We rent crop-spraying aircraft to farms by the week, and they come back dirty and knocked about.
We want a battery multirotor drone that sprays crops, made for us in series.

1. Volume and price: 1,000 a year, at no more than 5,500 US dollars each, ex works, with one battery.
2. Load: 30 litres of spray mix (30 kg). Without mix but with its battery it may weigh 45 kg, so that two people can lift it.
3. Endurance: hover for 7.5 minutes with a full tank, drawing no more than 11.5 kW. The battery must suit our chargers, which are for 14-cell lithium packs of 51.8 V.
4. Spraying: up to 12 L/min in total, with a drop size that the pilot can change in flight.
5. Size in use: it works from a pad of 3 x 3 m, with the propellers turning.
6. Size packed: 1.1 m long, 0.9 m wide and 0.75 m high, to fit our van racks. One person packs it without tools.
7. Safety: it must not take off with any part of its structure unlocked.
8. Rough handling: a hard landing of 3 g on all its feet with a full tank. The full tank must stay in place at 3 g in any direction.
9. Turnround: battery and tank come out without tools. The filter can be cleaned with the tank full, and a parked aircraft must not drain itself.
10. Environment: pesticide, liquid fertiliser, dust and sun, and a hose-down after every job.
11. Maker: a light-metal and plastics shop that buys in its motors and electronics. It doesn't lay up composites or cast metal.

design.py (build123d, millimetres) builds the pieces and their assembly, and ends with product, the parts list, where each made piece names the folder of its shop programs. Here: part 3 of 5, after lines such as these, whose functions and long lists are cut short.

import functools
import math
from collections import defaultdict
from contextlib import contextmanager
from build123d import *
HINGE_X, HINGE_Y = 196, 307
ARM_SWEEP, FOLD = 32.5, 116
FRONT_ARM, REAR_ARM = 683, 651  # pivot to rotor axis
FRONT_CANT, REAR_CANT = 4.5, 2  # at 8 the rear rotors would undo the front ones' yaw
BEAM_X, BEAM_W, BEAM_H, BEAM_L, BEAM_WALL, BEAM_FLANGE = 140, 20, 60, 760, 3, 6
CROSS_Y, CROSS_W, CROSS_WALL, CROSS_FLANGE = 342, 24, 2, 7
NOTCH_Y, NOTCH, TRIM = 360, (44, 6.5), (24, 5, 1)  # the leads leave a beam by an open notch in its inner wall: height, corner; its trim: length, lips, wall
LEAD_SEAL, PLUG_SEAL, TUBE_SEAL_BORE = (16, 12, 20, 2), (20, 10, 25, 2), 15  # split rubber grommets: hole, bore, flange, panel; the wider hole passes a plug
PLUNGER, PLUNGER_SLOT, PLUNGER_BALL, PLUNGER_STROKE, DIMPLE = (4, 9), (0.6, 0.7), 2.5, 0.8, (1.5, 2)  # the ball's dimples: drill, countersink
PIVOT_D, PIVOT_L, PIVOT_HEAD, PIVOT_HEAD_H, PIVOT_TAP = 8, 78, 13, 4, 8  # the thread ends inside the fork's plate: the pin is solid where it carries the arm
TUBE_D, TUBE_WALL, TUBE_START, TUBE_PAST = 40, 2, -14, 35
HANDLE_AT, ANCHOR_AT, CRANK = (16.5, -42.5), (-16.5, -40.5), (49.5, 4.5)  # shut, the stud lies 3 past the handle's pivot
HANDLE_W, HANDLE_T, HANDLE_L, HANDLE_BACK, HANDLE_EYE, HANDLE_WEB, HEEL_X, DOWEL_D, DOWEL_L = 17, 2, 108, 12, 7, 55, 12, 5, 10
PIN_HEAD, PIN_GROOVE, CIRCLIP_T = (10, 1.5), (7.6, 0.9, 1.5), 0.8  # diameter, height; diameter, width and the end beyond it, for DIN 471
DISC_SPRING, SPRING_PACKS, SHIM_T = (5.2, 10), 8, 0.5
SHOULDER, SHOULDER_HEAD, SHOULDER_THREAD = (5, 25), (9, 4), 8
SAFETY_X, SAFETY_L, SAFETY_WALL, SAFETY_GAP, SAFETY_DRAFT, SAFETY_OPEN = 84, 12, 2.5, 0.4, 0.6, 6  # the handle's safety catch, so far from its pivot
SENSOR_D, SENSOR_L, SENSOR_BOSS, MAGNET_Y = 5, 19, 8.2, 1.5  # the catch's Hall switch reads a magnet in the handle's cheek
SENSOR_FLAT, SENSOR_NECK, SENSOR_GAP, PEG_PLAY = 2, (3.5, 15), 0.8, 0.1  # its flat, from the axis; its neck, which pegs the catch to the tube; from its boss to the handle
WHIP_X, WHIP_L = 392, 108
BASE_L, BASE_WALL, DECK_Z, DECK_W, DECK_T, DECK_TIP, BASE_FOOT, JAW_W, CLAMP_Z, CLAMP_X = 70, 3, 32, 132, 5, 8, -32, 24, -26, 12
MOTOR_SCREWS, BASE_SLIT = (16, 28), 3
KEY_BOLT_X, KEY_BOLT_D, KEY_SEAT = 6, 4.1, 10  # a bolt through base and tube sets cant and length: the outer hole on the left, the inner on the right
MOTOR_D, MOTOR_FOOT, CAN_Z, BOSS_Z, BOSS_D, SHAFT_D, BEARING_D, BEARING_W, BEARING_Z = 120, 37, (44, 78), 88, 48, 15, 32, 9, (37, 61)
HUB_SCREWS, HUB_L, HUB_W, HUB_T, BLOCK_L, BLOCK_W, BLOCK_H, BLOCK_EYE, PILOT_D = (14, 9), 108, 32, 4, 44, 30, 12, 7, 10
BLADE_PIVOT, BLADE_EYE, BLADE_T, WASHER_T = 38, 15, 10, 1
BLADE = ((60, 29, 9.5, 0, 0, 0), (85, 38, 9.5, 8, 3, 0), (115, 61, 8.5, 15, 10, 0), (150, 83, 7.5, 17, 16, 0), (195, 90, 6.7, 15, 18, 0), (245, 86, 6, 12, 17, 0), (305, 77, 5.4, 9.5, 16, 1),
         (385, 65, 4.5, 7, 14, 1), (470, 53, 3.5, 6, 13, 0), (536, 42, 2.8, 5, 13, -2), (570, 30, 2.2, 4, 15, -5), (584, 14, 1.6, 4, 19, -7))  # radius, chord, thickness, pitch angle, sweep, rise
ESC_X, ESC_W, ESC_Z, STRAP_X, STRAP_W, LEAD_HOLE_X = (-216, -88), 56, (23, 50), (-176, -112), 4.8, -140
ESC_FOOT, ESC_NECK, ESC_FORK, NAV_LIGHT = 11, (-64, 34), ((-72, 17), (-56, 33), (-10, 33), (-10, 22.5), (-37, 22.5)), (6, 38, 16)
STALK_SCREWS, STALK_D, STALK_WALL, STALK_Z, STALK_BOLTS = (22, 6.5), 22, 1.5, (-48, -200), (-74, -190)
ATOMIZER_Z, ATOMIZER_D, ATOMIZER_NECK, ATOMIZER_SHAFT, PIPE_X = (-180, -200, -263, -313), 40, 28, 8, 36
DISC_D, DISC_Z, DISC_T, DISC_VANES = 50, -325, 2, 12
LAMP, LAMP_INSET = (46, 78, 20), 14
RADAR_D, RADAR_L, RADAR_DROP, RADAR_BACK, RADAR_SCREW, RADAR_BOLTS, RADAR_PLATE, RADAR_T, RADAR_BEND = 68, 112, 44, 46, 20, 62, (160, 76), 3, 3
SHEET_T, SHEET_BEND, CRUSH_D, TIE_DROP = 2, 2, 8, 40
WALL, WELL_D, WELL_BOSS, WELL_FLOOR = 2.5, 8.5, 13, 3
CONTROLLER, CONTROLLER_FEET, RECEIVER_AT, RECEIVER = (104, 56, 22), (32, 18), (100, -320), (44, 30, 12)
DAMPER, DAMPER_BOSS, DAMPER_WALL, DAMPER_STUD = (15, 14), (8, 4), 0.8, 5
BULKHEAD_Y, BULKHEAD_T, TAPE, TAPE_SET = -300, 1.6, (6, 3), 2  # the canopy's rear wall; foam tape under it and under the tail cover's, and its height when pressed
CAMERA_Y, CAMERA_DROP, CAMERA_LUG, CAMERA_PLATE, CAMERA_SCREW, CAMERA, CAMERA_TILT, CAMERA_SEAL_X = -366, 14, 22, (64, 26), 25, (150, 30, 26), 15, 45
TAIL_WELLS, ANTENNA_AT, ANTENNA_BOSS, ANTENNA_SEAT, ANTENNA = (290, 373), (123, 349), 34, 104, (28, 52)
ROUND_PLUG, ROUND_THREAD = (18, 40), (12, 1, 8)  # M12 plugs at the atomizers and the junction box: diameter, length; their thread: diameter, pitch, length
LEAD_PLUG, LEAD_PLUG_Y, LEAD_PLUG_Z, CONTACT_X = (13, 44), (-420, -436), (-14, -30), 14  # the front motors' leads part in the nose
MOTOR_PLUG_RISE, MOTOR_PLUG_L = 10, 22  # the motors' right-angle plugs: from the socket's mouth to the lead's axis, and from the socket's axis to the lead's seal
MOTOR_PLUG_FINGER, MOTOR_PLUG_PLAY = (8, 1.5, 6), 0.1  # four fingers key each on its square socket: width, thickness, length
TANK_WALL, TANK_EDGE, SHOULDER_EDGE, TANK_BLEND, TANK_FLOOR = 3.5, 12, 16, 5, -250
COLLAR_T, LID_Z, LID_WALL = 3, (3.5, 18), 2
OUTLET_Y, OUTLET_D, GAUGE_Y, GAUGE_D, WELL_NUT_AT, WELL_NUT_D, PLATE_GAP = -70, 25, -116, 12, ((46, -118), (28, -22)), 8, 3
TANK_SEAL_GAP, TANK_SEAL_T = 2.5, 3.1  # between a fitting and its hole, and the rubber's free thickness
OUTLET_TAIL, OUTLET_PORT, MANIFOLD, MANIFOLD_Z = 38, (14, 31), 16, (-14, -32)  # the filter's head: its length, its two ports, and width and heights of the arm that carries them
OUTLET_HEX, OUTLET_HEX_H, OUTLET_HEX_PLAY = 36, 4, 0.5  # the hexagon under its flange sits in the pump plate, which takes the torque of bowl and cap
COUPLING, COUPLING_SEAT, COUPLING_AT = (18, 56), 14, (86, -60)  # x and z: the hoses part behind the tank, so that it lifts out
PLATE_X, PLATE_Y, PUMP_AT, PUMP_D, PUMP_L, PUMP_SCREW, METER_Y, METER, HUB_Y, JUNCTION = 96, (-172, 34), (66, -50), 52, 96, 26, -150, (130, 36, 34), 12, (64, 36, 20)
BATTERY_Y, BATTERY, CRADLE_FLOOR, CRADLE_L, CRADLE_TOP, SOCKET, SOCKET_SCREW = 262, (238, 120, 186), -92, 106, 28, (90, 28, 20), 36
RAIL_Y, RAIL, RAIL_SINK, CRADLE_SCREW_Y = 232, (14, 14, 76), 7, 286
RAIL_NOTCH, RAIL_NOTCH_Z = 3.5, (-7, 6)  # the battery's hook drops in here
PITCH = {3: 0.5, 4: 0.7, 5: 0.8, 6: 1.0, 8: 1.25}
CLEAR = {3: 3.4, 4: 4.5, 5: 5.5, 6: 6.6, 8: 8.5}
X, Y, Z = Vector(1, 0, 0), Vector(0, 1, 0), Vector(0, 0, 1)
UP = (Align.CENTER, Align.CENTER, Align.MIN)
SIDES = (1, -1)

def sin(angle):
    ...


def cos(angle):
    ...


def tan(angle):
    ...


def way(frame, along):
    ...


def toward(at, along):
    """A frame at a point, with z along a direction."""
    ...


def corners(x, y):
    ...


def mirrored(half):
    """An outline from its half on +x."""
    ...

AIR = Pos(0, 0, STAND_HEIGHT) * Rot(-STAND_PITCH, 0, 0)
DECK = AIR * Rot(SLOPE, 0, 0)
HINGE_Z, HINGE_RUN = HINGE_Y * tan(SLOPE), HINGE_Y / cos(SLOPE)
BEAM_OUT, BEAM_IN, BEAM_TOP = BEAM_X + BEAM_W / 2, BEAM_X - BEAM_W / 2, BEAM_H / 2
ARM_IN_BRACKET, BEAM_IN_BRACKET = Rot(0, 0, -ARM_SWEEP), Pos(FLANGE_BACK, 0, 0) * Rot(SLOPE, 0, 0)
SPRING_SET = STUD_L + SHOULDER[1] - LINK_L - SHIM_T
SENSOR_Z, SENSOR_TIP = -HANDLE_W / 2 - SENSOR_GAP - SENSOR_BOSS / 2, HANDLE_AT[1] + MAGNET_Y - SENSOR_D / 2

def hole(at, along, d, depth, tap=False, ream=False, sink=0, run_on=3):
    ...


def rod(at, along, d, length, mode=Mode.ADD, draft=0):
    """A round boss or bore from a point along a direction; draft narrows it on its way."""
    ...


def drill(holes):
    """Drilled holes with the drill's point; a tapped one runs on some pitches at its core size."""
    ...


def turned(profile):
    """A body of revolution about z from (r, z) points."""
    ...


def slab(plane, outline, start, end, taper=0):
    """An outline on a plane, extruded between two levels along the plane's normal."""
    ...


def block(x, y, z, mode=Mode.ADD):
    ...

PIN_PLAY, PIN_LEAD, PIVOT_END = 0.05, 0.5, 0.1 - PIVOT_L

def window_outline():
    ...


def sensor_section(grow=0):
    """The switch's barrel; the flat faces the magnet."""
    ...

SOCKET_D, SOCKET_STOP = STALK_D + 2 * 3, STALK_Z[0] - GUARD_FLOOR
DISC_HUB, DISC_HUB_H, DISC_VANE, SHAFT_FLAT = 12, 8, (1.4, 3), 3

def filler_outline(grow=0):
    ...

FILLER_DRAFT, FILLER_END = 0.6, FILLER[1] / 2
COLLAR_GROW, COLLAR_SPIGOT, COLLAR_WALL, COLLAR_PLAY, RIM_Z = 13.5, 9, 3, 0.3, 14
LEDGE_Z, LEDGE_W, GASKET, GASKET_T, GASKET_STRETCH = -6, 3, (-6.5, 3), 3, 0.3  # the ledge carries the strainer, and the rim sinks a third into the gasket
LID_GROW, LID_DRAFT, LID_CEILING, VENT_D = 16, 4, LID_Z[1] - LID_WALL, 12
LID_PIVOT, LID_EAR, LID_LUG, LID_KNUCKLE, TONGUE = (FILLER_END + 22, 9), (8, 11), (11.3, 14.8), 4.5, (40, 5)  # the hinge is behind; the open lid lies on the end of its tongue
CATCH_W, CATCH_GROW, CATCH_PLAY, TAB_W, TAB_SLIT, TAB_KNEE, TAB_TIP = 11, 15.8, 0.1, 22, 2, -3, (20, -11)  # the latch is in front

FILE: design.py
def collar_mouth():
    with BuildPart() as p:
        extrude(Pos(0, 0, LEDGE_Z) * filler_outline(-COLLAR_WALL), RIM_Z - LEDGE_Z, taper=-FILLER_DRAFT)
    return p.part


def lid_hinge_holes(outside):
    return [hole((outside, *LID_PIVOT), -X, 3.2, 2 * outside + 1)]


def knuckles(across, y, z):
    """The blanks of a pair of hinge ears."""
    return [slab(Plane.XY, [(s * across[i], y[j]) for i, j in ((0, 0), (1, 0), (1, 1), (0, 1))], *z, FILLER_DRAFT) for s in SIDES]


def make_filler_collar(drilled=True):
    with BuildPart() as p:
        add(knuckles(LID_LUG, (LID_PIVOT[0] - LID_KNUCKLE, LID_PIVOT[0] + LID_KNUCKLE), (COLLAR_T, LID_PIVOT[1] + LID_KNUCKLE)))
        chamfer(p.edges().filter_by(Axis.X).group_by(Axis.Z)[-1], 2.5)
        with BuildSketch():
            add(filler_outline(COLLAR_GROW))
            with Locations((0, LID_PIVOT[0] + TONGUE[1])):
                RectangleRounded(TONGUE[0], 30, 4, align=(Align.CENTER, Align.MAX))
        extrude(amount=COLLAR_T)
        catch = -FILLER_END - CATCH_GROW
        add(slab(Plane.YZ, [(catch + 4, 0), (catch, 0), (catch, 0.6), (catch + 2, COLLAR_T), (catch + 4, COLLAR_T)], -CATCH_W / 2, CATCH_W / 2))
        for height in (RIM_Z, -COLLAR_SPIGOT):
            extrude(filler_outline(-COLLAR_PLAY), height, taper=FILLER_DRAFT)
        extrude(filler_outline(-COLLAR_WALL - LEDGE_W), 20, both=True, mode=Mode.SUBTRACT)
        add(collar_mouth(), mode=Mode.SUBTRACT)
        if drilled:
            drill(lid_hinge_holes(LID_LUG[1]))
    return p.part


def filler_lid_room():
    """Inside the skirt, less the lip over which the gasket is stretched."""
    with BuildPart() as p:
        extrude(Pos(0, 0, LID_Z[0]) * filler_outline(LID_GROW - LID_WALL), LID_CEILING - LID_Z[0], taper=LID_DRAFT)
        extrude(Pos(0, 0, LID_CEILING) * filler_outline(GASKET[0]), -5, taper=FILLER_DRAFT, mode=Mode.SUBTRACT)
        extrude(Pos(0, 0, LID_CEILING) * filler_outline(GASKET[0] - 1.5), -5, taper=-FILLER_DRAFT)
    return p.part


def tab_line(out):
    """A side view of the latch tab's inside, moved outward, from the lid's ceiling down to the thumb's end."""
    skirt = lambda z: -FILLER_END - LID_GROW + LID_WALL - out + (z - LID_Z[0]) * tan(LID_DRAFT)
    return [(skirt(z), z) for z in (LID_CEILING, TAB_KNEE)] + [(-FILLER_END - TAB_TIP[0] - out, TAB_TIP[1])]


def lid_ear_blanks():
    return knuckles(LID_EAR, (FILLER_END + LID_GROW - LID_WALL + 0.2, LID_PIVOT[0] + LID_KNUCKLE), LID_Z)


def make_filler_lid(drilled=True):
    with BuildPart() as p:
        add(lid_ear_blanks())
        chamfer(p.edges().filter_by(Axis.X).group_by(Axis.Z)[0].group_by(Axis.Y)[-1], LID_KNUCKLE - 0.5)
        with BuildPart() as cap:
            extrude(Pos(0, 0, LID_Z[0]) * filler_outline(LID_GROW), LID_Z[1] - LID_Z[0], taper=LID_DRAFT)
            fillet(cap.edges().group_by(Axis.Z)[-1], 1.5)
        add(filler_lid_room(), mode=Mode.SUBTRACT)
        block((-TAB_W / 2 - TAB_SLIT, TAB_W / 2 + TAB_SLIT), (-FILLER_END - 10, -FILLER_END - 30), (0, LID_CEILING), Mode.SUBTRACT)
        add(slab(Plane.YZ, tab_line(0) + tab_line(LID_WALL)[::-1], -TAB_W / 2, TAB_W / 2))
        block((-CATCH_W / 2 - 0.5, CATCH_W / 2 + 0.5), (-FILLER_END - 10, -FILLER_END - 30), (-CATCH_PLAY, COLLAR_T + 1), Mode.SUBTRACT)
        rod(Z * (LID_Z[1] + 1), -Z, VENT_D, LID_WALL + 2, Mode.SUBTRACT)
        if drilled:
            drill(lid_hinge_holes(LID_EAR[1]))
    return p.part


def make_lid_gasket():
    with BuildPart() as p:
        extrude(filler_outline(GASKET[1]), GASKET_T)
        extrude(filler_outline(GASKET[0] - GASKET_STRETCH), GASKET_T, mode=Mode.SUBTRACT)
    return p.part


def manifold_outline(grow=0):
    (x, y), width = OUTLET_PORT, MANIFOLD + 2 * grow
    with BuildSketch() as s:
        Rectangle(width, y, align=(Align.CENTER, Align.MIN))
        with Locations((0, y)):
            SlotCenterToCenter(2 * x, width)
    return s.sketch


def pump_plate_outline():
    small = [(s * x, y) for x, y in WELL_NUT_AT for s in SIDES] + [(s * PUMP_AT[0], PUMP_AT[1] + k * PUMP_SCREW) for s in SIDES for k in SIDES]
    small += [(s * (METER[0] / 2 - 14), METER_Y) for s in SIDES] + [(s * (JUNCTION[0] / 2 - 10), HUB_Y) for s in SIDES]
    with BuildSketch() as s:
        with Locations((0, sum(PLATE_Y) / 2)):
            RectangleRounded(2 * PLATE_X, PLATE_Y[1] - PLATE_Y[0], 20)
        with Locations(*small):
            Circle(CLEAR[4] / 2, mode=Mode.SUBTRACT)
        with Locations((0, GAUGE_Y)):
            Circle(GAUGE_D / 2 + 6, mode=Mode.SUBTRACT)
        with Locations((0, OUTLET_Y)):
            RegularPolygon((OUTLET_HEX + OUTLET_HEX_PLAY) / 2, 6, major_radius=False, mode=Mode.SUBTRACT)
        add(Pos(0, OUTLET_Y) * manifold_outline(1), mode=Mode.SUBTRACT)
    return s.sketch


def make_pump_plate():
    with BuildPart() as p:
        extrude(pump_plate_outline(), SHEET_T)
    return p.part


# ---------------------------------------------------------------- bought parts

HEADS = {"ISO4762": {3: (5.5, 3, 2.5), 4: (7, 4, 3), 5: (8.5, 5, 4), 6: (10, 6, 5)}, "ISO7380": {3: (5.7, 1.65, 2), 4: (7.6, 2.2, 2.5)}, "ISO10642": {3: (6.72, 1.86, 2), 4: (8.96, 2.48, 2.5)}}
NUTS = {"ISO10511": {3: (5.5, 2.4, 4), 4: (7, 3.2, 5), 5: (8, 4.7, 6), 6: (10, 5.2, 7)}, "ISO4032": {3: (5.5, 2.4, 2.4)}, "ISO4035": {8: (13, 4, 4)}}


def hexagon(z, flats, height, mode=Mode.ADD):
    add(slab(Plane.XY, [(flats / 2 / cos(30) * cos(60 * k), flats / 2 / cos(30) * sin(60 * k)) for k in range(6)], z, z + height), mode=mode)


def make_screw(standard, d, length):
    with BuildPart() as p:
        tip = [(0, -length), (0.38 * d, -length), (d / 2, 0.12 * d - length)]
        if standard == "ISO4017":
            add(turned([*tip, (d / 2, 0), (0, 0)]))
            hexagon(0, 10, 4)
        elif standard == "TAPPING":
            add(turned([(0, -length), (0.3, -length), (d / 2, 2.3 - length), (d / 2, 0), (2.75, 0), (2.75, 1.4), (1.8, 2.4), (0, 2.4)]))
            hexagon(1.2, 2, 2, Mode.SUBTRACT)
        else:
            head, high, key = HEADS[standard][d]
            shape = {"ISO4762": [(d / 2, 0), (head / 2, 0), (head / 2, 0.9 * high), (0.45 * head, high), (0, high)],
                     "ISO7380": [(d / 2, 0), (head / 2, 0), (head / 2, 0.15 * high), (0.38 * head, 0.7 * high), (0.22 * head, high), (0, high)],
                     "ISO10642": [(d / 2, -high), (head / 2, 0), (0, 0)]}[standard]
            add(turned(tip + shape))
            hexagon(shape[-1][1] - 0.55 * high, key, high, Mode.SUBTRACT)
    return p.part


def make_nut(standard, d):
    flats, body, high = NUTS[standard][d]
    with BuildPart() as p:
        hexagon(0, flats, body)
        rod((0, 0, 0), Z, 0.94 * flats, high)
        rod((0, 0, 0), Z, d, high, Mode.SUBTRACT)
    return p.part


def ring(bore, d, length):
    return turned([(bore / 2, 0), (d / 2, 0), (d / 2, length), (bore / 2, length)])


def pin(d, length, lead):
    return turned([(0, 0), (d / 2 - lead, 0), (d / 2, lead), (d / 2, length - lead), (d / 2 - lead, length), (0, length)])


def tapped(places, along, d, depth):
    """The tapped holes of a bought unit, for the list of pieces."""
    return [{"male": False, "d": d, "pitch": PITCH[d], "from": list(at), "to": list(Vector(at) + along * depth)} for at in places]


def threaded(threads):
    for t in threads:
        if not t["male"]:
            rod(t["from"], Vector(t["to"]) - Vector(t["from"]), t["d"], (Vector(t["to"]) - Vector(t["from"])).length, Mode.SUBTRACT)


def stud(at, along, d, length):
    return [{"male": True, "d": d, "pitch": PITCH[d], "from": list(at), "to": list(Vector(at) + along * length)}]


def rounded_box(size, radius, z=0, at=(0, 0), mode=Mode.ADD):
    with BuildPart() as p:
        with BuildSketch(Plane.XY.offset(z)):
            with Locations(at):
                RectangleRounded(size[0], size[1], radius)
        extrude(amount=size[2])
    add(p.part, mode=mode)


def spacer_threads(length, d, tail):
    return tapped([Z * length], -Z, d, min(length - 1, 10)) + stud((0, 0, 0), -Z, d, tail)


def hexagon_spacer(length, d, flats, tail):
    with BuildPart() as p:
        hexagon(0, flats, length)
        rod((0, 0, 0), -Z, d, tail)
        threaded(spacer_threads(length, d, tail))
    return p.part


SHOULDER_L = 2 * HUB_T + BLOCK_H
BLADE_BOLT_THREADS = stud(Z * -SHOULDER_L, -Z, 6, 9)


def make_blade_bolt():
    with BuildPart() as p:
        r = (PIVOT_D - PIN_PLAY) / 2
        add(turned([(0, 4), (6, 4), (6.5, 3.5), (6.5, 0), (r, 0), (r, 0.2 - SHOULDER_L), (3, 0.2 - SHOULDER_L), (3, -SHOULDER_L - 9), (0, -SHOULDER_L - 9)]))
        hexagon(1.5, 4, 3, Mode.SUBTRACT)
    return p.part


def grommet(hole_d, bore, flange, panel):
    """The panel's outer face is z = 0, and the panel lies below it. The inner lip is a cone, which leads it in."""
    lip, barb, lead_in = 2, 1, 35
    with BuildPart() as p:
        rod((0, 0, 0), Z, flange, lip)
        fillet(p.edges().group_by(Axis.Z)[-1], 0.4 * lip)
        rod((0, 0, 0), -Z, hole_d, panel)
        rod(Z * -panel, -Z, hole_d + 2 * barb, lip, draft=lead_in)
        rod(Z * lip, -Z, bore, panel + 2 * lip, Mode.SUBTRACT)
        fillet(p.edges().filter_by(GeomType.CIRCLE).filter_by(lambda e: abs(e.radius - bore / 2) < 0.01), 0.2 * lip)
    return p.part


def flanged_bush(bore, d, length, flange):
    """Its flange stands on z = 0."""
    return turned([(bore / 2, 1), (flange / 2, 1), (flange / 2, 0), (d / 2, 0), (d / 2, 1.8 - length), (d / 2 - 0.3, 1 - length), (bore / 2, 1 - length)])


def make_edge_trim():
    """The edge that it covers runs along z, and the wall lies toward -y."""
    length, lip, wall = TRIM
    with BuildPart() as p:
        block((-BEAM_WALL / 2 - wall, BEAM_WALL / 2 + wall), (-lip, 2 * wall), (-length / 2, length / 2))
        fillet(p.edges().filter_by(Axis.Z).group_by(Axis.Y)[-1], 2 * wall)
        block((-BEAM_WALL / 2, BEAM_WALL / 2), (-lip, 0), (-length, length), Mode.SUBTRACT)
    return p.part


def make_tube_grommet():
    """As it sits in the wall of the arm's tube, whose axis is x."""
    hole_d, _, flange, panel = PLUG_SEAL
    with BuildPart() as p:
        rod((0, 0, 0), Z, flange, TUBE_D)
        add(toward(X * -flange, X) * ring(TUBE_D - 2 * panel - 3, TUBE_D + 3, 2 * flange), mode=Mode.INTERSECT)
        with BuildPart(mode=Mode.SUBTRACT):
            add(toward(X * -flange, X) * ring(TUBE_D - 2 * panel, TUBE_D, 2 * flange))
            rod((0, 0, 0), Z, hole_d, TUBE_D, Mode.SUBTRACT)
        rod((0, 0, 0), Z, TUBE_SEAL_BORE, TUBE_D, Mode.SUBTRACT)
    return p.part


def make_latch_spring():
    """Packs of four nested discs, set face to face, as pressed."""
    (bore, d), pitch, cone = DISC_SPRING, SPRING_SET / SPRING_PACKS, 0.3
    outside = [(d / 2, cone)] + [p for k in range(2, SPRING_PACKS, 2) for p in ((d / 2, k * pitch - cone), (bore / 2 + 1, k * pitch), (d / 2, k * pitch + cone))] + [(d / 2, SPRING_SET - cone)]
    return turned([(bore / 2, 0), (bore / 2 + 1, 0), *outside, (bore / 2 + 1, SPRING_SET), (bore / 2, SPRING_SET)])


LATCH_SCREW_THREADS = stud(Z * -2, -Z, 4, SHOULDER_THREAD - 2)


def make_latch_screw():
    """The end of its shoulder is z = 0."""
    with BuildPart() as p:
        rod((0, 0, 0), Z, SHOULDER[0] - 0.02, SHOULDER[1])
        rod(Z * SHOULDER[1], Z, *SHOULDER_HEAD)
        chamfer(p.edges().group_by(Axis.Z)[-1], 0.4)
        hexagon(SHOULDER[1] + SHOULDER_HEAD[1] - 2, 2.5, 2, Mode.SUBTRACT)
        rod((0, 0, 0), -Z, 3, 2)
        rod(Z * -2, -Z, 4, SHOULDER_THREAD - 2)
        chamfer(p.edges().group_by(Axis.Z)[0], 0.4)
    return p.part


PLUNGER_THREADS = stud((0, 0, 0), -Z, *PLUNGER)


def make_ball_plunger():
    """Its mouth is z = 0, and the ball stands out toward +z; the rolled-in lip keeps the ball."""
    (d, length), lip = PLUNGER, 0.15
    with BuildPart() as p:
        rod((0, 0, 0), -Z, d, length)
        chamfer(p.edges().filter_by(GeomType.CIRCLE), 0.3)
        rod((0, 0, 0), -Z, PLUNGER_BALL, lip, Mode.SUBTRACT)
        rod(Z * -lip, -Z, PLUNGER_BALL + 0.1, 0.6 * length, Mode.SUBTRACT)
        block((-d, d), (-PLUNGER_SLOT[0] / 2, PLUNGER_SLOT[0] / 2), (-length, PLUNGER_SLOT[1] - length), Mode.SUBTRACT)
    return p.part


def make_plunger_ball():
    with BuildPart() as p:
        Sphere(PLUNGER_BALL / 2)
    return p.part


def make_circlip():
    """DIN 471, as it sits in its groove."""
    r, width, lug, gap = PIN_GROOVE[0] / 2, 1.5, 3.2, 1.8
    with BuildPart() as p:
        with BuildSketch():
            with Locations((0, 0.2 * width)):
                Circle(r + 0.8 * width)
            Rectangle(gap + 1.5 * lug, r + lug, align=(Align.CENTER, Align.MAX))
            Circle(r + lug, mode=Mode.INTERSECT)
            Circle(r, mode=Mode.SUBTRACT)
            Rectangle(gap, r + 2 * lug, align=(Align.CENTER, Align.MAX), mode=Mode.SUBTRACT)
            with Locations((0, -r - lug / 2)), GridLocations(gap + 0.75 * lug, 0, 2, 1):
                Circle(0.6, mode=Mode.SUBTRACT)
        extrude(amount=CIRCLIP_T)
    return p.part


DAMPER_THREADS = tapped([(0, 0, 0)], Z, 3, DAMPER_BOSS[1]) + stud(Z * DAMPER[1], Z, 3, DAMPER_STUD)


def make_damper():
    (d, h), waist = DAMPER, DAMPER[1] - 2 * DAMPER_BOSS[1]
    with BuildPart() as p:
        with BuildSketch(Plane.XZ):
            with Locations((0, h / 2)):
                SlotOverall(d, waist + 2 * DAMPER_WALL)
                Rectangle(DAMPER_BOSS[0], h)
                SlotOverall(d - 2 * DAMPER_WALL, waist, mode=Mode.SUBTRACT)
            split(bisect_by=Plane.YZ)
        revolve(axis=Axis.Z)
        rod(Z * h, Z, 3, DAMPER_STUD)
        threaded(DAMPER_THREADS)
    return p.part


def foam_tape(length):
    with BuildPart() as p:
        Box(length, *TAPE, align=UP)
    return p.part


def make_lead_plug():
    """Both halves, pushed together; a lead is crimped into the contact of each."""
    r, half = LEAD_PLUG[0] / 2, LEAD_PLUG[1] / 2
    return turned([(0, -CONTACT_X), (3, -CONTACT_X), (3, -half), (r - 2, -half), (r, 6 - half), (r, -1), (r - 1, 0), (r, 1), (r, half - 6), (r - 2, half), (3, half), (3, CONTACT_X), (0, CONTACT_X)])


def make_motor_plug():
    """It stands on its socket's mouth, z = 0; the lead is crimped in along x."""
    d, knee, (width, wall, length) = LEAD_PLUG[0], Z * MOTOR_PLUG_RISE, MOTOR_PLUG_FINGER
    socket = d + MOTOR_PLUG_PLAY
    with BuildPart() as p:
        with BuildLine():
            FilletPolyline((0, 0, 0), knee, knee + X * (MOTOR_PLUG_L - 6), radius=d / 2 + 0.5)
        with BuildSketch():
            Circle(d / 2)
        sweep()
        rod(knee + X * (MOTOR_PLUG_L - 6), X, d, 6, draft=18)
        rod(knee + X * MOTOR_PLUG_L, -X, 6, MOTOR_PLUG_L - CONTACT_X, Mode.SUBTRACT)
        with BuildSketch(Plane.XY.offset(-length)):
            for turn in (0, 90):
                Rectangle(socket + 2 * wall, width, rotation=turn)
        extrude(amount=length + wall)
        with Locations((0, 0, -length)):
            Box(socket, socket, length, align=UP, mode=Mode.SUBTRACT)
        chamfer([e for e in p.edges().group_by(Axis.Z)[0] if abs(e.center().length - math.hypot(socket / 2, length)) < 0.01], 0.5)
    return p.part


def fine_thread(male, at, along, d, pitch, length):
    return [{"male": male, "d": d, "pitch": pitch, "from": list(at), "to": list(Vector(at) + along * length)}]


ROUND_PLUG_THREADS = fine_thread(False, (0, 0, 0), Z, *ROUND_THREAD[:2], ROUND_THREAD[2] + 2)


def make_round_plug():
    """Its coupling nut stands on z = 0."""
    d, length = ROUND_PLUG
    with BuildPart() as p:
        rod((0, 0, 0), Z, d, 0.3 * length)
        rod(Z * 0.3 * length, Z, d - 2, 0.7 * length, draft=6)
        threaded(ROUND_PLUG_THREADS)
    return p.part


def make_arm_switch():
    """Its shoulder is z = 0; the lead leaves by the neck."""
    with BuildPart() as p:
        extrude(sensor_section(), SENSOR_L)
        rod((0, 0, 0), -Z, *SENSOR_NECK)
        chamfer(p.edges().group_by(Axis.Z)[0], 0.5)
    return p.part


def make_handle_pin():
    """Its grooved half is driven into the root's lug; the handle turns on the plain half."""
    r, grooved = DOWEL_D / 2, DOWEL_L / 2
    with BuildPart() as p:
        add(turned([(0, 0), (r - 0.5, 0), (r, 0.5), (r, grooved), (r + 0.045, grooved + 1), (r + 0.045, DOWEL_L - 0.5), (r - 0.5, DOWEL_L), (0, DOWEL_L)]))
        with BuildSketch(Plane.XY.offset(grooved)):
            with PolarLocations(r, 3):
                Rectangle(0.6, 0.6, rotation=45)
        extrude(amount=grooved, mode=Mode.SUBTRACT)
    return p.part


def arm_tube(length, cant, whip):
    """It ends in two tongues, above and below the leads, so that it serves on either side. Its cut edges are sealed with resin."""
    with BuildPart() as p:
        rod(X * TUBE_START, X, TUBE_D, length + TUBE_PAST - TUBE_START)
        rod(X * TUBE_START, X, TUBE_D - 2 * TUBE_WALL, length + TUBE_PAST - TUBE_START, Mode.SUBTRACT)
        extrude(window_outline(), TUBE_D, both=True, mode=Mode.SUBTRACT)
        rod(Z * -TUBE_D, Z, PIVOT_D + PEG_PLAY, 2 * TUBE_D, Mode.SUBTRACT)
        rod((HANDLE_AT[0] + SAFETY_X, -TUBE_D, SENSOR_Z), Y, SENSOR_NECK[0] + PEG_PLAY, 2 * TUBE_D, Mode.SUBTRACT)
        rod((length + LEAD_HOLE_X, 0, 0), Z, PLUG_SEAL[0], TUBE_D, Mode.SUBTRACT)
        for side in SIDES:
            across = way(Rot(side * cant, 0, 0), Y)
            rod(X * (length + side * KEY_BOLT_X) - across * TUBE_D, across, KEY_BOLT_D, 2 * TUBE_D, Mode.SUBTRACT)
        if whip:
            rod((WHIP_X, 0, 0), -Z, 5, TUBE_D, Mode.SUBTRACT)
    return p.part


STATOR_THREADS = tapped([(x, y, DECK_Z) for x, y in corners(*MOTOR_SCREWS)], Z, 4, 9)
ROTOR_THREADS = tapped([(x, y, BOSS_Z) for x, y in corners(*HUB_SCREWS)], -Z, 4, 12)
STACK_D, STACK_Z, STATOR_SLOTS, MAGNET_T = 111, (50, 65), 36, 2
CAN_VENTS = 30


def make_motor_stator():
    with BuildPart() as p:
        add(turned([(BEARING_D / 2, DECK_Z), (44, DECK_Z), (MOTOR_D / 2 - 2, MOTOR_FOOT + 2), (MOTOR_D / 2 - 2, CAN_Z[0] - 1), (21, CAN_Z[0] - 1), (21, STACK_Z[0] + 5), (41, STACK_Z[0] + 5), (41, STACK_Z[0] - 3),
                    (STACK_D / 2 - 3, STACK_Z[0] - 3), (STACK_D / 2 - 3, STACK_Z[0]), (STACK_D / 2, STACK_Z[0]), (STACK_D / 2, STACK_Z[1]), (STACK_D / 2 - 3, STACK_Z[1]), (STACK_D / 2 - 3, STACK_Z[1] + 3), (41, STACK_Z[1] + 3),
                    (41, STACK_Z[1] - 5), (21, STACK_Z[1] - 5), (21, BEARING_Z[1] + BEARING_W), (BEARING_D / 2, BEARING_Z[1] + BEARING_W), (BEARING_D / 2, BEARING_Z[1]), (14, BEARING_Z[1]),
                    (14, BEARING_Z[0] + BEARING_W), (BEARING_D / 2, BEARING_Z[0] + BEARING_W)]))
        with BuildSketch(Plane.XY.offset(STACK_Z[0] - 3)):
            with PolarLocations(STACK_D / 2 - 5, STATOR_SLOTS):
                Rectangle(12, 1.5)
        extrude(amount=STACK_Z[1] - STACK_Z[0] + 6, mode=Mode.SUBTRACT)
        threaded(STATOR_THREADS)
    return p.part


def make_motor_rotor():
    with BuildPart() as p:
        gap, top = STACK_D / 2 + 0.5, BEARING_Z[1] + BEARING_W
        add(turned([(0, BEARING_Z[0] - 2), (9.5, BEARING_Z[0] - 2), (9.5, BEARING_Z[0]), (SHAFT_D / 2, BEARING_Z[0]), (SHAFT_D / 2, top), (9.5, top), (9.5, top + 2), (BOSS_D / 2, top + 3), (gap + MAGNET_T, top + 3),
                    (gap + MAGNET_T, STACK_Z[1] + 1), (gap, STACK_Z[1] + 1), (gap, STACK_Z[0] - 1), (gap + MAGNET_T, STACK_Z[0] - 1), (gap + MAGNET_T, CAN_Z[0]), (MOTOR_D / 2, CAN_Z[0]), (MOTOR_D / 2, CAN_Z[1] - 6),
                    (MOTOR_D / 2 + 1, CAN_Z[1] - 5.5), (MOTOR_D / 2 + 1, CAN_Z[1] - 1), (MOTOR_D / 2 - 2, CAN_Z[1]), (BOSS_D / 2, CAN_Z[1]), (BOSS_D / 2, BOSS_Z), (PILOT_D / 2, BOSS_Z), (PILOT_D / 2, BOSS_Z + 7),
                    (PILOT_D / 2 - 1, BOSS_Z + 8), (0, BOSS_Z + 8)]))
        with BuildSketch(Plane.XY.offset(CAN_Z[1] - 5)):
            with PolarLocations(MOTOR_D / 2, CAN_VENTS):
                Rectangle(8, 7)
        extrude(amount=3, mode=Mode.SUBTRACT)
        threaded(ROTOR_THREADS)
    return p.part


def blade_section(chord, thick):
    """y toward the leading edge, z up."""
    camber = min(0.05, (chord - 2 * BLADE_EYE) / 1000) * chord if chord > 2 * BLADE_EYE else 0
    rise = lambda t, k: (chord * (0.5 - t), 4 * camber * t * (1 - t) + k * (0.3 + (thick / 2 - 0.3) * 2.6 * math.sqrt(t) * (1 - t)))
    along = (0.02, 0.1, 0.33, 0.66, 1)
    with BuildSketch() as s:
        with BuildLine():
            Spline(*(rise(t, 1) for t in reversed(along)), (chord / 2, 0), *(rise(t, -1) for t in along))
            Line(rise(1, -1), rise(1, 1))
        make_face()
    return s.sketch


def blade(turn):
    """Its pivot is the origin and it points along x; turn 1 runs anticlockwise."""
    with BuildPart() as p:
        loft([Plane.YZ.offset(r - BLADE_PIVOT) * Pos(-sweep_back, rise) * Rot(0, 0, angle) * blade_section(chord, thick) for r, chord, thick, angle, sweep_back, rise in BLADE])
        with BuildSketch():
            Circle(BLADE_EYE)
            Rectangle(BLADE[0][0] - BLADE_PIVOT + 6, 2 * BLADE_EYE, align=(Align.MIN, Align.CENTER))
            Circle(PIVOT_D / 2 + 0.02, mode=Mode.SUBTRACT)
        extrude(amount=BLADE_T / 2, both=True)
        if turn < 0:
            mirror(about=Plane.XZ, mode=Mode.REPLACE)
    return p.part


STRAP_T, ESC_RIB, ESC_SEAM, ESC_CAP_RIBS = 1.2, 2, (9, 1.2), (-206, -192)  # the seam of its cover: height over the case's underside, width


def esc_girth(grow=0):
    """The case with its saddle, where a strap goes round it."""
    with BuildSketch() as s:
        with Locations((0, (ESC_FOOT + ESC_Z[1]) / 2)):
            RectangleRounded(ESC_W + 2 * grow, ESC_Z[1] - ESC_FOOT + 2 * grow, 4 + grow)
    return s.sketch


def make_speed_controller():
    """Its fork is screwed under the motor's deck; two straps, each between two ribs, hold its saddles on the tube."""
    with BuildPart() as p:
        length, middle = ESC_X[1] - ESC_X[0], sum(ESC_X) / 2
        rounded_box((length, ESC_W, ESC_Z[1] - ESC_Z[0]), 7, ESC_Z[0], (middle, 0))
        chamfer(p.edges().group_by(Axis.Z)[-1], 2.5)
        with BuildSketch(Plane.XY.offset(ESC_Z[1] - 7)):
            with Locations((middle + 6, 0)), GridLocations(0, 7, 1, 7):
                Rectangle(length - 12, 4)
        extrude(amount=7, mode=Mode.SUBTRACT)
        rounded_box((length, ESC_W, ESC_SEAM[1]), 7, ESC_Z[0] + ESC_SEAM[0], (middle, 0), Mode.SUBTRACT)
        rounded_box((length - 2, ESC_W - 2, ESC_SEAM[1]), 6, ESC_Z[0] + ESC_SEAM[0], (middle, 0))
        for x in ESC_CAP_RIBS:
            rounded_box((6, ESC_W - 5, 7 + ESC_RIB), 1, ESC_Z[1] - 7, (x, 0))
        for x in STRAP_X:
            extrude(Plane.YZ.offset(x) * esc_girth(), STRAP_W / 2 + 0.2, both=True)
            for s in SIDES:
                extrude(Plane.YZ.offset(x + s * (STRAP_W / 2 + 0.2)) * esc_girth(ESC_RIB), s * 3)
        block((ESC_X[1] - 1, ESC_NECK[0]), (-ESC_NECK[1] / 2, ESC_NECK[1] / 2), (ESC_Z[0], ESC_Z[1] - 8))
        add(slab(Plane.XY, [*ESC_FORK, *((x, -y) for x, y in reversed(ESC_FORK))], ESC_Z[0], DECK_Z - DECK_T))
        for s in SIDES:
            rod((-MOTOR_SCREWS[0], s * MOTOR_SCREWS[1], 0), Z, CLEAR[4], DECK_Z, Mode.SUBTRACT)
        rod(X * ESC_X[0], X, TUBE_D, length, Mode.SUBTRACT)
    return p.part


def make_navigation_light():
    with BuildPart() as p:
        with BuildSketch(Plane.YZ.offset(ESC_X[0])):
            with Locations((0, sum(ESC_Z) / 2 - 1)):
                RectangleRounded(*NAV_LIGHT[1:], 4)
        extrude(amount=-NAV_LIGHT[0], taper=15)
    return p.part


def make_strap():
    """Round the tube and over the speed controller."""
    with BuildPart() as p:
        block((-3.5, 3.5), (-3.5, 3.5), (-TUBE_D / 2 - 6, -TUBE_D / 2 - 0.5))
        for grow, mode in ((STRAP_T, Mode.ADD), (0, Mode.SUBTRACT)):
            with BuildSketch(Plane.YZ) as s:
                add(esc_girth(grow))
                Circle(TUBE_D / 2 + grow)
                centre = Vector(ESC_W / 2 - 4, ESC_FOOT + 4)
                out = centre.normalized().rotate(Axis.Z, -math.degrees(math.acos((TUBE_D / 2 - 4) / centre.length)))
                Polygon(*mirrored([tuple(at)[:2] for at in (out * (TUBE_D / 2 + grow), centre + out * (4 + grow))]), align=None)
            extrude(s.sketch, STRAP_W / 2, both=True, mode=mode)
    return p.part


LAMP_LEAD_D, FEED_D, PAYLOAD_D, FEED_Z, FEED_TIES = 3, 12, 5, CRADLE_FLOOR - 38, (304, 340)  # the payload's lead is tied to one of the battery's


def beside(d, lead_d):
    return (d + lead_d) / 2 + 0.1


def lead_tie_round(d, lead_d):
    """Round a leg or a thick lead, and a thin lead that lies toward +x."""
    with BuildPart() as p:
        for grow, mode in ((1, Mode.ADD), (0, Mode.SUBTRACT)):
            with BuildSketch() as s:
                Circle(d / 2 + grow)
                with Locations((beside(d, lead_d), 0)):
                    Circle(lead_d / 2 + grow)
                make_hull()
            extrude(s.sketch, 1.25, both=True, mode=mode)
        block((-2.2, 2.2), (d / 2 + 0.5, d / 2 + 4), (-2.2, 2.2))
    return p.part


def make_whip_antenna():
    with BuildPart() as p:
        top = -TUBE_D / 2
        add(turned([(0, top + 3), (2.5, top + 3), (2.5, top - 0.01), (5, top - 0.01), (5, top - 14), (4, top - 18), (3.2, top - WHIP_L + 3), (2, top - WHIP_L), (0, top - WHIP_L)]))
    return p.part


ATOMIZER_SOCKET = Vector(18, 18, ATOMIZER_Z[1] + 3)
ATOMIZER_THREADS = fine_thread(True, ATOMIZER_SOCKET, Z, *ROUND_THREAD)


def make_atomizer_motor():
    top, seat, waist, nose = ATOMIZER_Z
    with BuildPart() as p:
        r = ATOMIZER_D / 2
        add(turned([(0, seat), (STALK_D / 2 + 0.05, seat), (STALK_D / 2 + 0.05, top), (SOCKET_D / 2, top), (SOCKET_D / 2, seat + 3), (r, seat), (r, seat - 18), (r - 2, seat - 19), (r - 2, waist + 22), (r, waist + 21), (r, waist),
                    (ATOMIZER_NECK / 2, waist - 3), (ATOMIZER_NECK / 2, nose), (ATOMIZER_SHAFT / 2 + 0.05, nose), (ATOMIZER_SHAFT / 2 + 0.05, waist), (14, waist), (14, waist + 40), (0, waist + 40)]))
        rod((PIPE_X, 0, top - 4), -Z, 10, 16)
        rod((PIPE_X, 0, top - 4), -Z, 7, top - nose - 12)
        block((r - 4, PIPE_X), (-3, 3), (seat - 10, seat - 4))
        rod(ATOMIZER_SOCKET, -Z, ROUND_PLUG[0], 16)
        rod(ATOMIZER_SOCKET, Z, ROUND_THREAD[0], ROUND_THREAD[2])
        rod((PIPE_X + 8, 0, nose + 11), (-1, 0, -0.3), 8, 34)
        rod((0, SOCKET_D, STALK_BOLTS[1]), -Y, CLEAR[3], 2 * SOCKET_D, Mode.SUBTRACT)
    return p.part


SPINDLE_THREADS = tapped([Z * (DISC_Z + DISC_T)], Z, 3, 10)


def make_atomizer_spindle():
    waist, end = ATOMIZER_Z[2], DISC_Z + DISC_T
    with BuildPart() as p:
        add(turned([(0, end), (ATOMIZER_SHAFT / 2, end), (ATOMIZER_SHAFT / 2, waist + 0.05), (13.5, waist + 0.05), (13.5, waist + 39.95), (0, waist + 39.95)]))
        block((SHAFT_FLAT, 6), (-6, 6), (end, DISC_Z + DISC_HUB_H + 1), Mode.SUBTRACT)
        threaded(SPINDLE_THREADS)
    return p.part


LAMP_STUD = 16
LAMP_THREADS = stud((0, 0, 0), -Z, 4, LAMP_STUD)


def make_lamp(offset_x):
    with BuildPart() as p:
        rounded_box(LAMP, 8, 0, (offset_x, 0))
        chamfer(p.edges().group_by(Axis.Z)[-1], 2)
        rounded_box((LAMP[0] - 12, LAMP[1] - 12, 3), 4, LAMP[2] - 3, (offset_x, 0), Mode.SUBTRACT)
        rod((0, 0, 0), -Z, 4, LAMP_STUD)
    return p.part


def make_lamp_lens(offset_x):
    with BuildPart() as p:
        rounded_box((LAMP[0] - 12, LAMP[1] - 12, 2.5), 4, LAMP[2] - 3, (offset_x, 0))
    return p.part


RADAR_FEET = [(RADAR_SCREW * cos(90 + 120 * k), RADAR_SCREW * sin(90 + 120 * k), 0) for k in range(3)]
RADAR_VENT = (8, 40)  # the head of its vent plug: diameter, depth under the top
RADAR_THREADS = tapped(RADAR_FEET, -Z, 4, 9)

def make_radar():
    with BuildPart() as p:
        rod((0, 0, 0), -Z, RADAR_D, RADAR_L)
        fillet(p.edges().group_by(Axis.Z)[0], 6)
        rod((0, 0, 0), -Z, RADAR_D + 6, 16)
        rod((0, 0, -RADAR_VENT[1]), -Y, RADAR_VENT[0], RADAR_D / 2 + 1.5)
        threaded(RADAR_THREADS)
    return p.part


ANTENNA_THREADS = stud((0, 0, 0), -Z, 8, 10)


def make_rtk_antenna():
    with BuildPart() as p:
        rod((0, 0, 0), Z, ANTENNA[0], ANTENNA[1], draft=2)
        fillet(p.edges().group_by(Axis.Z)[-1], 2)
        rod((0, 0, 0), -Z, 8, 10)
    return p.part


CAMERA_AT, CAMERA_HEEL = -22, 8  # the middle of its case, under the pivot; half the width of the lug, whose corners end the tilt


def make_camera():
    with BuildPart() as p:
        w, d, h = CAMERA
        with BuildSketch(Plane.XZ):
            Polygon(*mirrored([(w / 2 - 10, CAMERA_AT - h / 2), (w / 2, CAMERA_AT + h / 2)]), align=None)
        extrude(amount=d / 2, both=True)
        fillet(p.edges(), 3)
        heel = (CAMERA_DROP - WALL - CAMERA_HEEL * sin(CAMERA_TILT)) / cos(CAMERA_TILT)
        block((-CAMERA_HEEL, CAMERA_HEEL), (-CAMERA_HEEL, CAMERA_HEEL), (heel, CAMERA_AT))
        rod(X * -CAMERA_LUG / 2, X, 10, CAMERA_LUG)
        rod((0, 0, CAMERA_AT), -Y, 18, d / 2 + 3)
        rod((0, -d / 2 - 3, CAMERA_AT), Y, 12, 2, Mode.SUBTRACT)
        for s in SIDES:
            rod((s * 42, -d / 2, CAMERA_AT), Y, 18, 3, Mode.SUBTRACT, 30)
        rod(X * -CAMERA_LUG, X, 4.1, 2 * CAMERA_LUG, Mode.SUBTRACT)
    return p.part


CONTROLLER_THREADS = tapped([(x, y, 0) for x, y in corners(*CONTROLLER_FEET)], Z, 3, DAMPER_STUD + 1)


def make_flight_controller():
    with BuildPart() as p:
        rounded_box(CONTROLLER, 4)
        with BuildSketch(Plane.XY.offset(CONTROLLER[2] - 4)):
            with GridLocations(0, 6, 1, 8):
                Rectangle(CONTROLLER[0] - 16, 3)
        extrude(amount=4, mode=Mode.SUBTRACT)
        threaded(CONTROLLER_THREADS)
    return p.part


def unit_threads(pitch):
    return tapped([(s * pitch, 0, 0) for s in SIDES], -Z, 4, 9)


JUNCTION_SOCKET = Vector(0, JUNCTION[1] / 2, -JUNCTION[2] / 2)
JUNCTION_THREADS = unit_threads(JUNCTION[0] / 2 - 10) + fine_thread(True, JUNCTION_SOCKET, Y, *ROUND_THREAD)


def make_junction_box():
    with BuildPart() as p:
        rounded_box(JUNCTION, 5, -JUNCTION[2])
        rod(JUNCTION_SOCKET, Y, ROUND_THREAD[0], ROUND_THREAD[2])
        threaded(JUNCTION_THREADS)
    return p.part


METER_PORT, METER_BOSS, VALVE_L, VALVE_D = 28, 8, 44, 20
G_QUARTER = {"d": 13.16, "pitch": 1.337}  # G1/4 pipe thread
METER_THREADS = unit_threads(METER[0] / 2 - 14) + [{"male": False, **G_QUARTER, "from": [s * METER_PORT, METER[1] / 2 + METER_BOSS, -METER[2] / 2], "to": [s * METER_PORT, METER[1] / 2 - 3, -METER[2] / 2]} for s in SIDES]
VALVE_THREADS = [{"male": True, **G_QUARTER, "from": [0, 0, 0], "to": [0, 0, -9]}]


def make_flowmeter():
    with BuildPart() as p:
        rounded_box(METER, 5, -METER[2])
        for s in SIDES:
            rod((s * METER_PORT, -METER[1] / 2 - METER_BOSS, -METER[2] / 2), Y, 20, METER[1] + 2 * METER_BOSS)
        threaded(METER_THREADS)
    return p.part


def make_shut_off_valve():
    """Its coil lies round the passage."""
    with BuildPart() as p:
        hexagon(0, 17, 6)
        rod(Z * 6, Z, VALVE_D, VALVE_L - 16)
        rod((0, 0, 0), Z, 14, VALVE_L)
        rod((0, 0, 0), -Z, G_QUARTER["d"], 9)
        rod(Z * -9, Z, 6, VALVE_L + 9, Mode.SUBTRACT)
    return p.part


PUMP_Z, PUMP_THREADS = -PUMP_D / 2 - 6, tapped([(0, s * PUMP_SCREW, 0) for s in SIDES], -Z, 4, 9)
PUMP_INLET_Y, PUMP_ELBOW = -PUMP_L / 2 - 17, 16


def make_pump():
    with BuildPart() as p:
        rod((0, -PUMP_L / 2, PUMP_Z), Y, PUMP_D, 28)
        rod((0, -PUMP_L / 2, PUMP_Z), Y, PUMP_D - 8, PUMP_L)
        block((-9, 9), (-PUMP_SCREW - 7, PUMP_SCREW + 7), (0, -14))
        rod((0, PUMP_INLET_Y, PUMP_Z), Y, 14, 20)
        rod((0, PUMP_INLET_Y, PUMP_Z + 9), -Z, 16, PUMP_ELBOW + 9)
        rod((0, 14 - PUMP_L / 2, PUMP_Z), -Z, 13, PUMP_D / 2 + 8)
        rod((0, 6 - PUMP_L / 2, PUMP_Z), Y, 37, 12.1, Mode.SUBTRACT)
        rod((0, 6 - PUMP_L / 2, PUMP_Z), Y, 8.1, 70.1, Mode.SUBTRACT)
        rod((0, PUMP_INLET_Y, PUMP_Z), Y, 9, 25, Mode.SUBTRACT)
        rod((0, PUMP_INLET_Y, PUMP_Z + 6), -Z, 10, PUMP_ELBOW + 6, Mode.SUBTRACT)
        rod((0, 12 - PUMP_L / 2, PUMP_Z), -Z, 6, PUMP_D, Mode.SUBTRACT)
        threaded(PUMP_THREADS)
    return p.part


def make_pump_impeller():
    with BuildPart() as p:
        y = 6.05 - PUMP_L / 2
        rod((0, y + 10, PUMP_Z), Y, 36, 2)
        rod((0, y + 4, PUMP_Z), Y, 8, 66)
        with BuildSketch(Plane.XZ.offset(-y)):
            with Locations((0, PUMP_Z)), PolarLocations(12, 6):
                Rectangle(11, 1.5)
        extrude(amount=-10)
    return p.part


def tank_seal(d):
    """A rubber top hat in the tank's floor, whose underside is z = 0, drawn with its free bore; the fitting of that diameter squeezes it by a fifth."""
    r = d / 2 + TANK_SEAL_GAP
    return turned([(r - TANK_SEAL_T, -1), (r + 3, -1), (r + 3, 0), (r, 0), (r, TANK_WALL), (r + 1, TANK_WALL), (r - 0.5, TANK_WALL + 3), (r - TANK_SEAL_T, TANK_WALL + 3)])


def tank_fitting(d, inside, flange, tail_d, tail):
    """It goes up through its seal; the pump plate holds its flange."""
    return turned([(0, inside), (d / 2 - 1, inside), (d / 2 - 1, TANK_WALL + 6), (d / 2, TANK_WALL + 3), (d / 2, -1), (flange / 2, -1), (flange / 2, -PLATE_GAP), (tail_d / 2, -PLATE_GAP), (tail_d / 2, -tail), (0, -tail)])


# The suction filter hangs under the pump plate. Its head shuts the tank as the bowl is unscrewed; the mix goes down into the screen, out through it and up to the ports.
BOWL_THREAD, BOWL_D, BOWL_L, BOWL_WALL, BOWL_FLATS, SCREEN, DRAIN_THREAD, PORT_D = (30, 1.5, 9), 35, 44, 2.5, 27, (16, 20), (16, 1.5, 8), 9
BOWL_FLOOR, SCREEN_TOP = -OUTLET_TAIL - BOWL_L + 8, -OUTLET_TAIL + BOWL_THREAD[2] + 3
OUTLET_THREADS = fine_thread(False, Z * -OUTLET_TAIL, Z, *BOWL_THREAD[:2], BOWL_THREAD[2] + 2)
BOWL_THREADS = fine_thread(True, Z * -OUTLET_TAIL, Z, *BOWL_THREAD) + fine_thread(True, Z * (-OUTLET_TAIL - BOWL_L), -Z, *DRAIN_THREAD)
DRAIN_CAP_THREADS = fine_thread(False, (0, 0, 0), -Z, *DRAIN_THREAD[:2], DRAIN_THREAD[2] + 1)


def make_filter_head():
    (x, y), (top, bottom), level = OUTLET_PORT, MANIFOLD_Z, sum(MANIFOLD_Z) / 2 + 2
    with BuildPart() as p:
        hexagon(-PLATE_GAP - OUTLET_HEX_H, OUTLET_HEX, OUTLET_HEX_H)
        chamfer(p.edges().group_by(Axis.Z)[0], 0.8)
        add(tank_fitting(OUTLET_D, TANK_WALL + 7, 46, BOWL_D, OUTLET_TAIL))
        extrude(Pos(0, 0, bottom) * manifold_outline(), top - bottom)
        threaded(OUTLET_THREADS)
        rod(Z * -OUTLET_TAIL, Z, BOWL_THREAD[0] - 2 * BOWL_WALL, level + PORT_D / 2 + OUTLET_TAIL, Mode.SUBTRACT)
        rod(Z * SCREEN_TOP, Z, SCREEN[1], -SCREEN_TOP)
        rod(Z * SCREEN_TOP, Z, SCREEN[0], 2 * OUTLET_TAIL, Mode.SUBTRACT)
        rod((0, SCREEN[1] / 2 + 0.5, level), Y, PORT_D, y - SCREEN[1] / 2, Mode.SUBTRACT)
        rod((-x, y, level), X, PORT_D - 1, 2 * x, Mode.SUBTRACT)
        for s in SIDES:
            rod((s * x, y, bottom), Z, PORT_D, level - bottom + PORT_D / 2, Mode.SUBTRACT)
    return p.part


def make_filter_bowl():
    foot = -OUTLET_TAIL - BOWL_L
    with BuildPart() as p:
        rod(Z * -OUTLET_TAIL, -Z, BOWL_D, BOWL_L - 6)
        chamfer(p.edges().group_by(Axis.Z)[0], 1.5)
        hexagon(foot, BOWL_FLATS, 6)
        rod(Z * -OUTLET_TAIL, Z, BOWL_THREAD[0], BOWL_THREAD[2])
        rod(Z * foot, -Z, DRAIN_THREAD[0], DRAIN_THREAD[2])
        rod(Z * BOWL_FLOOR, Z, BOWL_THREAD[0] - 2 * BOWL_WALL, 2 * BOWL_L, Mode.SUBTRACT)
        rod(Z * BOWL_FLOOR, -Z, DRAIN_THREAD[0] - 2 * BOWL_WALL, BOWL_L, Mode.SUBTRACT)
    return p.part


def make_filter_screen():
    """The cage whose windows its mesh spans; it stands between the bowl's floor and the head."""
    with BuildPart() as p:
        add(Pos(0, 0, BOWL_FLOOR) * ring(*SCREEN, SCREEN_TOP - BOWL_FLOOR))
        rod(Z * BOWL_FLOOR, Z, BOWL_THREAD[0] - 2 * BOWL_WALL - 0.4, 2)
        rod(Z * BOWL_FLOOR, Z, SCREEN[0], 2, Mode.SUBTRACT)
        with BuildSketch(Plane.XY.offset(BOWL_FLOOR + 4)):
            with PolarLocations(SCREEN[0] / 2, 4):
                Rectangle(6, 10)
        extrude(amount=SCREEN_TOP - BOWL_FLOOR - 8, mode=Mode.SUBTRACT)
    return p.part


def make_drain_cap():
    with BuildPart() as p:
        rod((0, 0, 0), -Z, DRAIN_THREAD[0] + 6, DRAIN_THREAD[2] + 4)
        with BuildSketch():
            with PolarLocations(DRAIN_THREAD[0] / 2 + 3, 8):
                Circle(1.2)
        extrude(amount=-DRAIN_THREAD[2] - 4)
        threaded(DRAIN_CAP_THREADS)
    return p.part


def make_hose_coupling():
    """Both halves, pushed together; a hose is pushed into each."""
    (d, length), half = COUPLING, COUPLING[1] / 2
    with BuildPart() as p:
        Cylinder(d / 2 - 2, length)
        rod(Z * -3, Z, d, half - 8)
        chamfer(p.edges().filter_by(GeomType.CIRCLE).filter_by(lambda e: e.radius > d / 2 - 1), 1)
        Cylinder(3, length, mode=Mode.SUBTRACT)
        for s in SIDES:
            rod(Z * s * half, Z * -s, 8, half - COUPLING_SEAT, Mode.SUBTRACT)
    return p.part


WELL_NUT_Z, WELL_NUT_CORE = (5, 14), 6
WELL_NUT_THREADS = tapped([Z * WELL_NUT_Z[0]], Z, 4, 7.5)


def make_well_nut_sleeve():
    """As set: the screw has drawn the rubber into a bulge behind the tank's wall."""
    r, (low, top) = WELL_NUT_D / 2, WELL_NUT_Z
    return turned([(2.1, -PLATE_GAP), (7, -PLATE_GAP), (7, 0), (r + 0.4, 0), (r + 0.4, TANK_WALL), (r + 1.3, TANK_WALL), (r + 1.3, low + 1), (r, low + 4), (r - 0.3, top + 1), (0, top + 1), (0, top),
                   (WELL_NUT_CORE / 2, top), (WELL_NUT_CORE / 2, low), (2.1, low)])


def make_well_nut_core():
    with BuildPart() as p:
        rod(Z * WELL_NUT_Z[0], Z, WELL_NUT_CORE, WELL_NUT_Z[1] - WELL_NUT_Z[0])
        threaded(WELL_NUT_THREADS)
    return p.part


def make_strainer():
    """Its rim stands on z = 0."""
    basket = -COLLAR_WALL - LEDGE_W - 0.3
    with BuildPart() as p:
        extrude(filler_outline(-COLLAR_WALL - 0.3), 3)
        extrude(filler_outline(basket), -45, taper=8)
        extrude(filler_outline(basket - 1.2), 3, mode=Mode.SUBTRACT)
        extrude(filler_outline(basket - 1.2), -44, taper=8, mode=Mode.SUBTRACT)
        with BuildSketch(Plane.XY.offset(-47)):  # the windows that its mesh spans
            with GridLocations(0, 28, 1, 3):
                RectangleRounded(44, 24, 4)
        extrude(amount=5, mode=Mode.SUBTRACT)
    return p.part


def make_breather():
    r = VENT_D / 2
    return turned([(0, 2), (r + 1, 2), (r + 2, 0), (r, 0), (r, -LID_WALL), (r + 0.6, -LID_WALL), (r - 0.5, -LID_WALL - 3), (0, -LID_WALL - 3)])


GROOVE_Y, GROOVE_W, GROOVE_X, FUNNEL = RAIL_Y - BATTERY_Y, RAIL[1] + 0.6, BEAM_IN - SHEET_T - RAIL[0] - 0.3, (6, 3, 20)  # the funnel: wider a side, deeper, high
LEVER_W, LEVER_T, LEVER_SWING, HOOK, HOOK_PLAY = 12, 9, 5, (2.8, 11), 0.8  # the hook: reach, height, and the room it has to snap in
THUMB_W, THUMB_Z, THUMB_ROOM = 26, (166, 182), (30, 150)  # the pad; its recess: width, and the height at which it begins
HOOK_Z = RAIL_NOTCH_Z[1] - CRADLE_FLOOR - SHEET_T - HOOK_PLAY


def make_battery():
    """Each flank has a groove for a rail, and in it a leaf that hooks into the rail's notch. Its pad stands above the tail cover, where the lifting hand presses it:
    13 N and 9 mm there free the hook, which can go 1.4 further."""
    w, d, h = BATTERY
    with BuildPart() as p:
        rounded_box(BATTERY, 10)
        chamfer(p.edges().group_by(Axis.Z)[-1], 8)
        with BuildSketch(Plane.XY.offset(h - 24)):
            with GridLocations(0, 54, 1, 2):
                RectangleRounded(130, 30, 8)
        extrude(amount=24, mode=Mode.SUBTRACT)
        block((-55, 55), (-15, 15), (h - 24, h - 9), Mode.SUBTRACT)
        rounded_box((SOCKET[0] + 0.4, SOCKET[1] + 0.4, SOCKET[2]), 4, mode=Mode.SUBTRACT)
        front, root = GROOVE_X - 0.3, FUNNEL[2]
        back = front - LEVER_T
        floor = lambda z: back - 0.6 - (z - root) * tan(LEVER_SWING)
        channel, recess = ([(w, z), (floor(z), z), (floor(h), h), (w, h)] for z in (root, THUMB_ROOM[1]))
        land, foot = BEAM_IN - SHEET_T - RAIL[0], HOOK_Z - HOOK[1]  # below its hook the leaf bears on the rail
        hook = [(front, foot - 11), (land, foot - 8), (land, foot), (GROOVE_X + HOOK[0], HOOK_Z - 2), (GROOVE_X + HOOK[0], HOOK_Z), (front, HOOK_Z)]
        lever = [(back, root), (front, root), *hook, (front, THUMB_Z[1]), (back, THUMB_Z[1])]
        pad = [(back, THUMB_Z[0] - 6), (front, THUMB_Z[0] - 6), (w / 2, THUMB_Z[0]), (w / 2, THUMB_Z[1]), (back, THUMB_Z[1])]
        for s in SIDES:
            for z, wider, deeper in ((0, *FUNNEL[:2]), (FUNNEL[2], 0, 0)):
                with BuildSketch(Plane.XY.offset(z)):
                    with Locations((s * w / 2, GROOVE_Y)):
                        Rectangle(w - 2 * (GROOVE_X - deeper), GROOVE_W + 2 * wider)
            loft(mode=Mode.SUBTRACT)
            for outline, width, mode in ((channel, GROOVE_W, Mode.SUBTRACT), (recess, THUMB_ROOM[0], Mode.SUBTRACT), (lever, LEVER_W, Mode.ADD), (pad, THUMB_W, Mode.ADD)):
                add(slab(Plane.XZ.offset(-GROOVE_Y), [(s * x, z) for x, z in outline], -width / 2, width / 2), mode=mode)
    return p.part


SOCKET_THREADS = tapped([(s * SOCKET_SCREW, 0, 0) for s in SIDES], Z, 4, 10)


def make_battery_socket():
    with BuildPart() as p:
        rounded_box(SOCKET, 4)
        chamfer(p.edges().group_by(Axis.Z)[-1], 2)
        with BuildSketch(Plane.XY.offset(SOCKET[2] - 10)):
            with GridLocations(6, 0, 10, 1):
                Rectangle(1.5, 16)
        extrude(amount=10, mode=Mode.SUBTRACT)
        threaded(SOCKET_THREADS)
    return p.part


def make_receiver():
    with BuildPart() as p:
        rounded_box(RECEIVER, 3)
    return p.part


# ---------------------------------------------------------------- assembly

if __name__ == "__main__":
    places, bodies, joins, order, open_steps = defaultdict(list), defaultdict(list, frame=[]), [], [], []
    joints, stops, loops, limbs, followers, drives, cables = [], [], [], [], [], [], []

    def copy(piece, place, body="frame"):
        places[piece].append(place)
        bodies[body].append(name := f"{piece}-{len(places[piece])}")
        return name

    def step(names, source=None, travel=40, **more):
        (open_steps[-1] if open_steps else order).append({"put": names, **({"from": list(source), "travel": travel} if source else {}), **more})

    def put(piece, place, source=None, travel=40, body="frame", **more):
        """One copy, put in one step; source is the way it comes from, in its own frame."""
        step([name := copy(piece, place, body)], source and way(place, source), travel, **more)
        return name

    def fit(piece, frame, spots, source, travel=40, body="frame"):
        """Copies of a screw, nut or pin at spots of a frame, all from one side."""
        step(names := [copy(piece, frame * toward(at, source), body) for at in spots], way(frame, source), travel)
        return names

    @contextmanager
    def group(name, source=None, travel=60, **more):
        open_steps.append([])
        yield
        steps = open_steps.pop()
        (open_steps[-1] if open_steps else order).append({"group": name, "steps": steps})
        step(["@" + name], source, travel, **more)

    def joint(name, on, moves, frame, axis=Z, **more):
        joints.append({"name": name, "type": "hinge", "on": on, "moves": moves, "at": list(frame.position), "axis": list(way(frame, axis)), **more})

    def copies(piece, shape):
        return [place * shape for place in places[piece]]

    # Motors 1 to 4, clockwise from the front left: side, end, the turn that puts a bracket there, and the rotor's sense (1 is anticlockwise)
    CORNERS = {1: (1, -1, Rot(0, 0, 0), 1), 2: (-1, -1, Rot(0, 180, 0), -1), 3: (-1, 1, Rot(0, 0, 180), 1), 4: (1, 1, Rot(180, 0, 0), -1)}
    HAND = {1: "left", -1: "right"}
    hinge = {k: AIR * Pos(side * HINGE_X, end * HINGE_Y, end * HINGE_Z) for k, (side, end, _, _) in CORNERS.items()}
    bracket = {k: hinge[k] * CORNERS[k][2] for k in CORNERS}
    root = {k: bracket[k] * ARM_IN_BRACKET for k in CORNERS}
    arm = {k: hinge[k] * Rot(0, 0, math.degrees(math.atan2(end * sin(ARM_SWEEP), side * cos(ARM_SWEEP)))) for k, (side, end, _, _) in CORNERS.items()}
    head = {k: arm[k] * Pos(REAR_ARM if end > 0 else FRONT_ARM, 0, 0) * Rot(side * (REAR_CANT if end > 0 else FRONT_CANT), 0, 0) for k, (side, end, _, _) in CORNERS.items()}
    cross = {end: DECK * Pos(0, end * CROSS_Y, 0) * Rot(0, 0, 90 - 90 * end) for end in SIDES}

    # Ladder frame. Here and throughout, every screw in a tapped hole takes medium threadlocker.
    put("Side beam left", DECK * Pos(BEAM_X, 0, 0))
    step([copy("Cross beam", cross[end]) for end in SIDES], -X, 20)
    put("Side beam right", DECK * Pos(-BEAM_X, 0, 0), -X, 20)
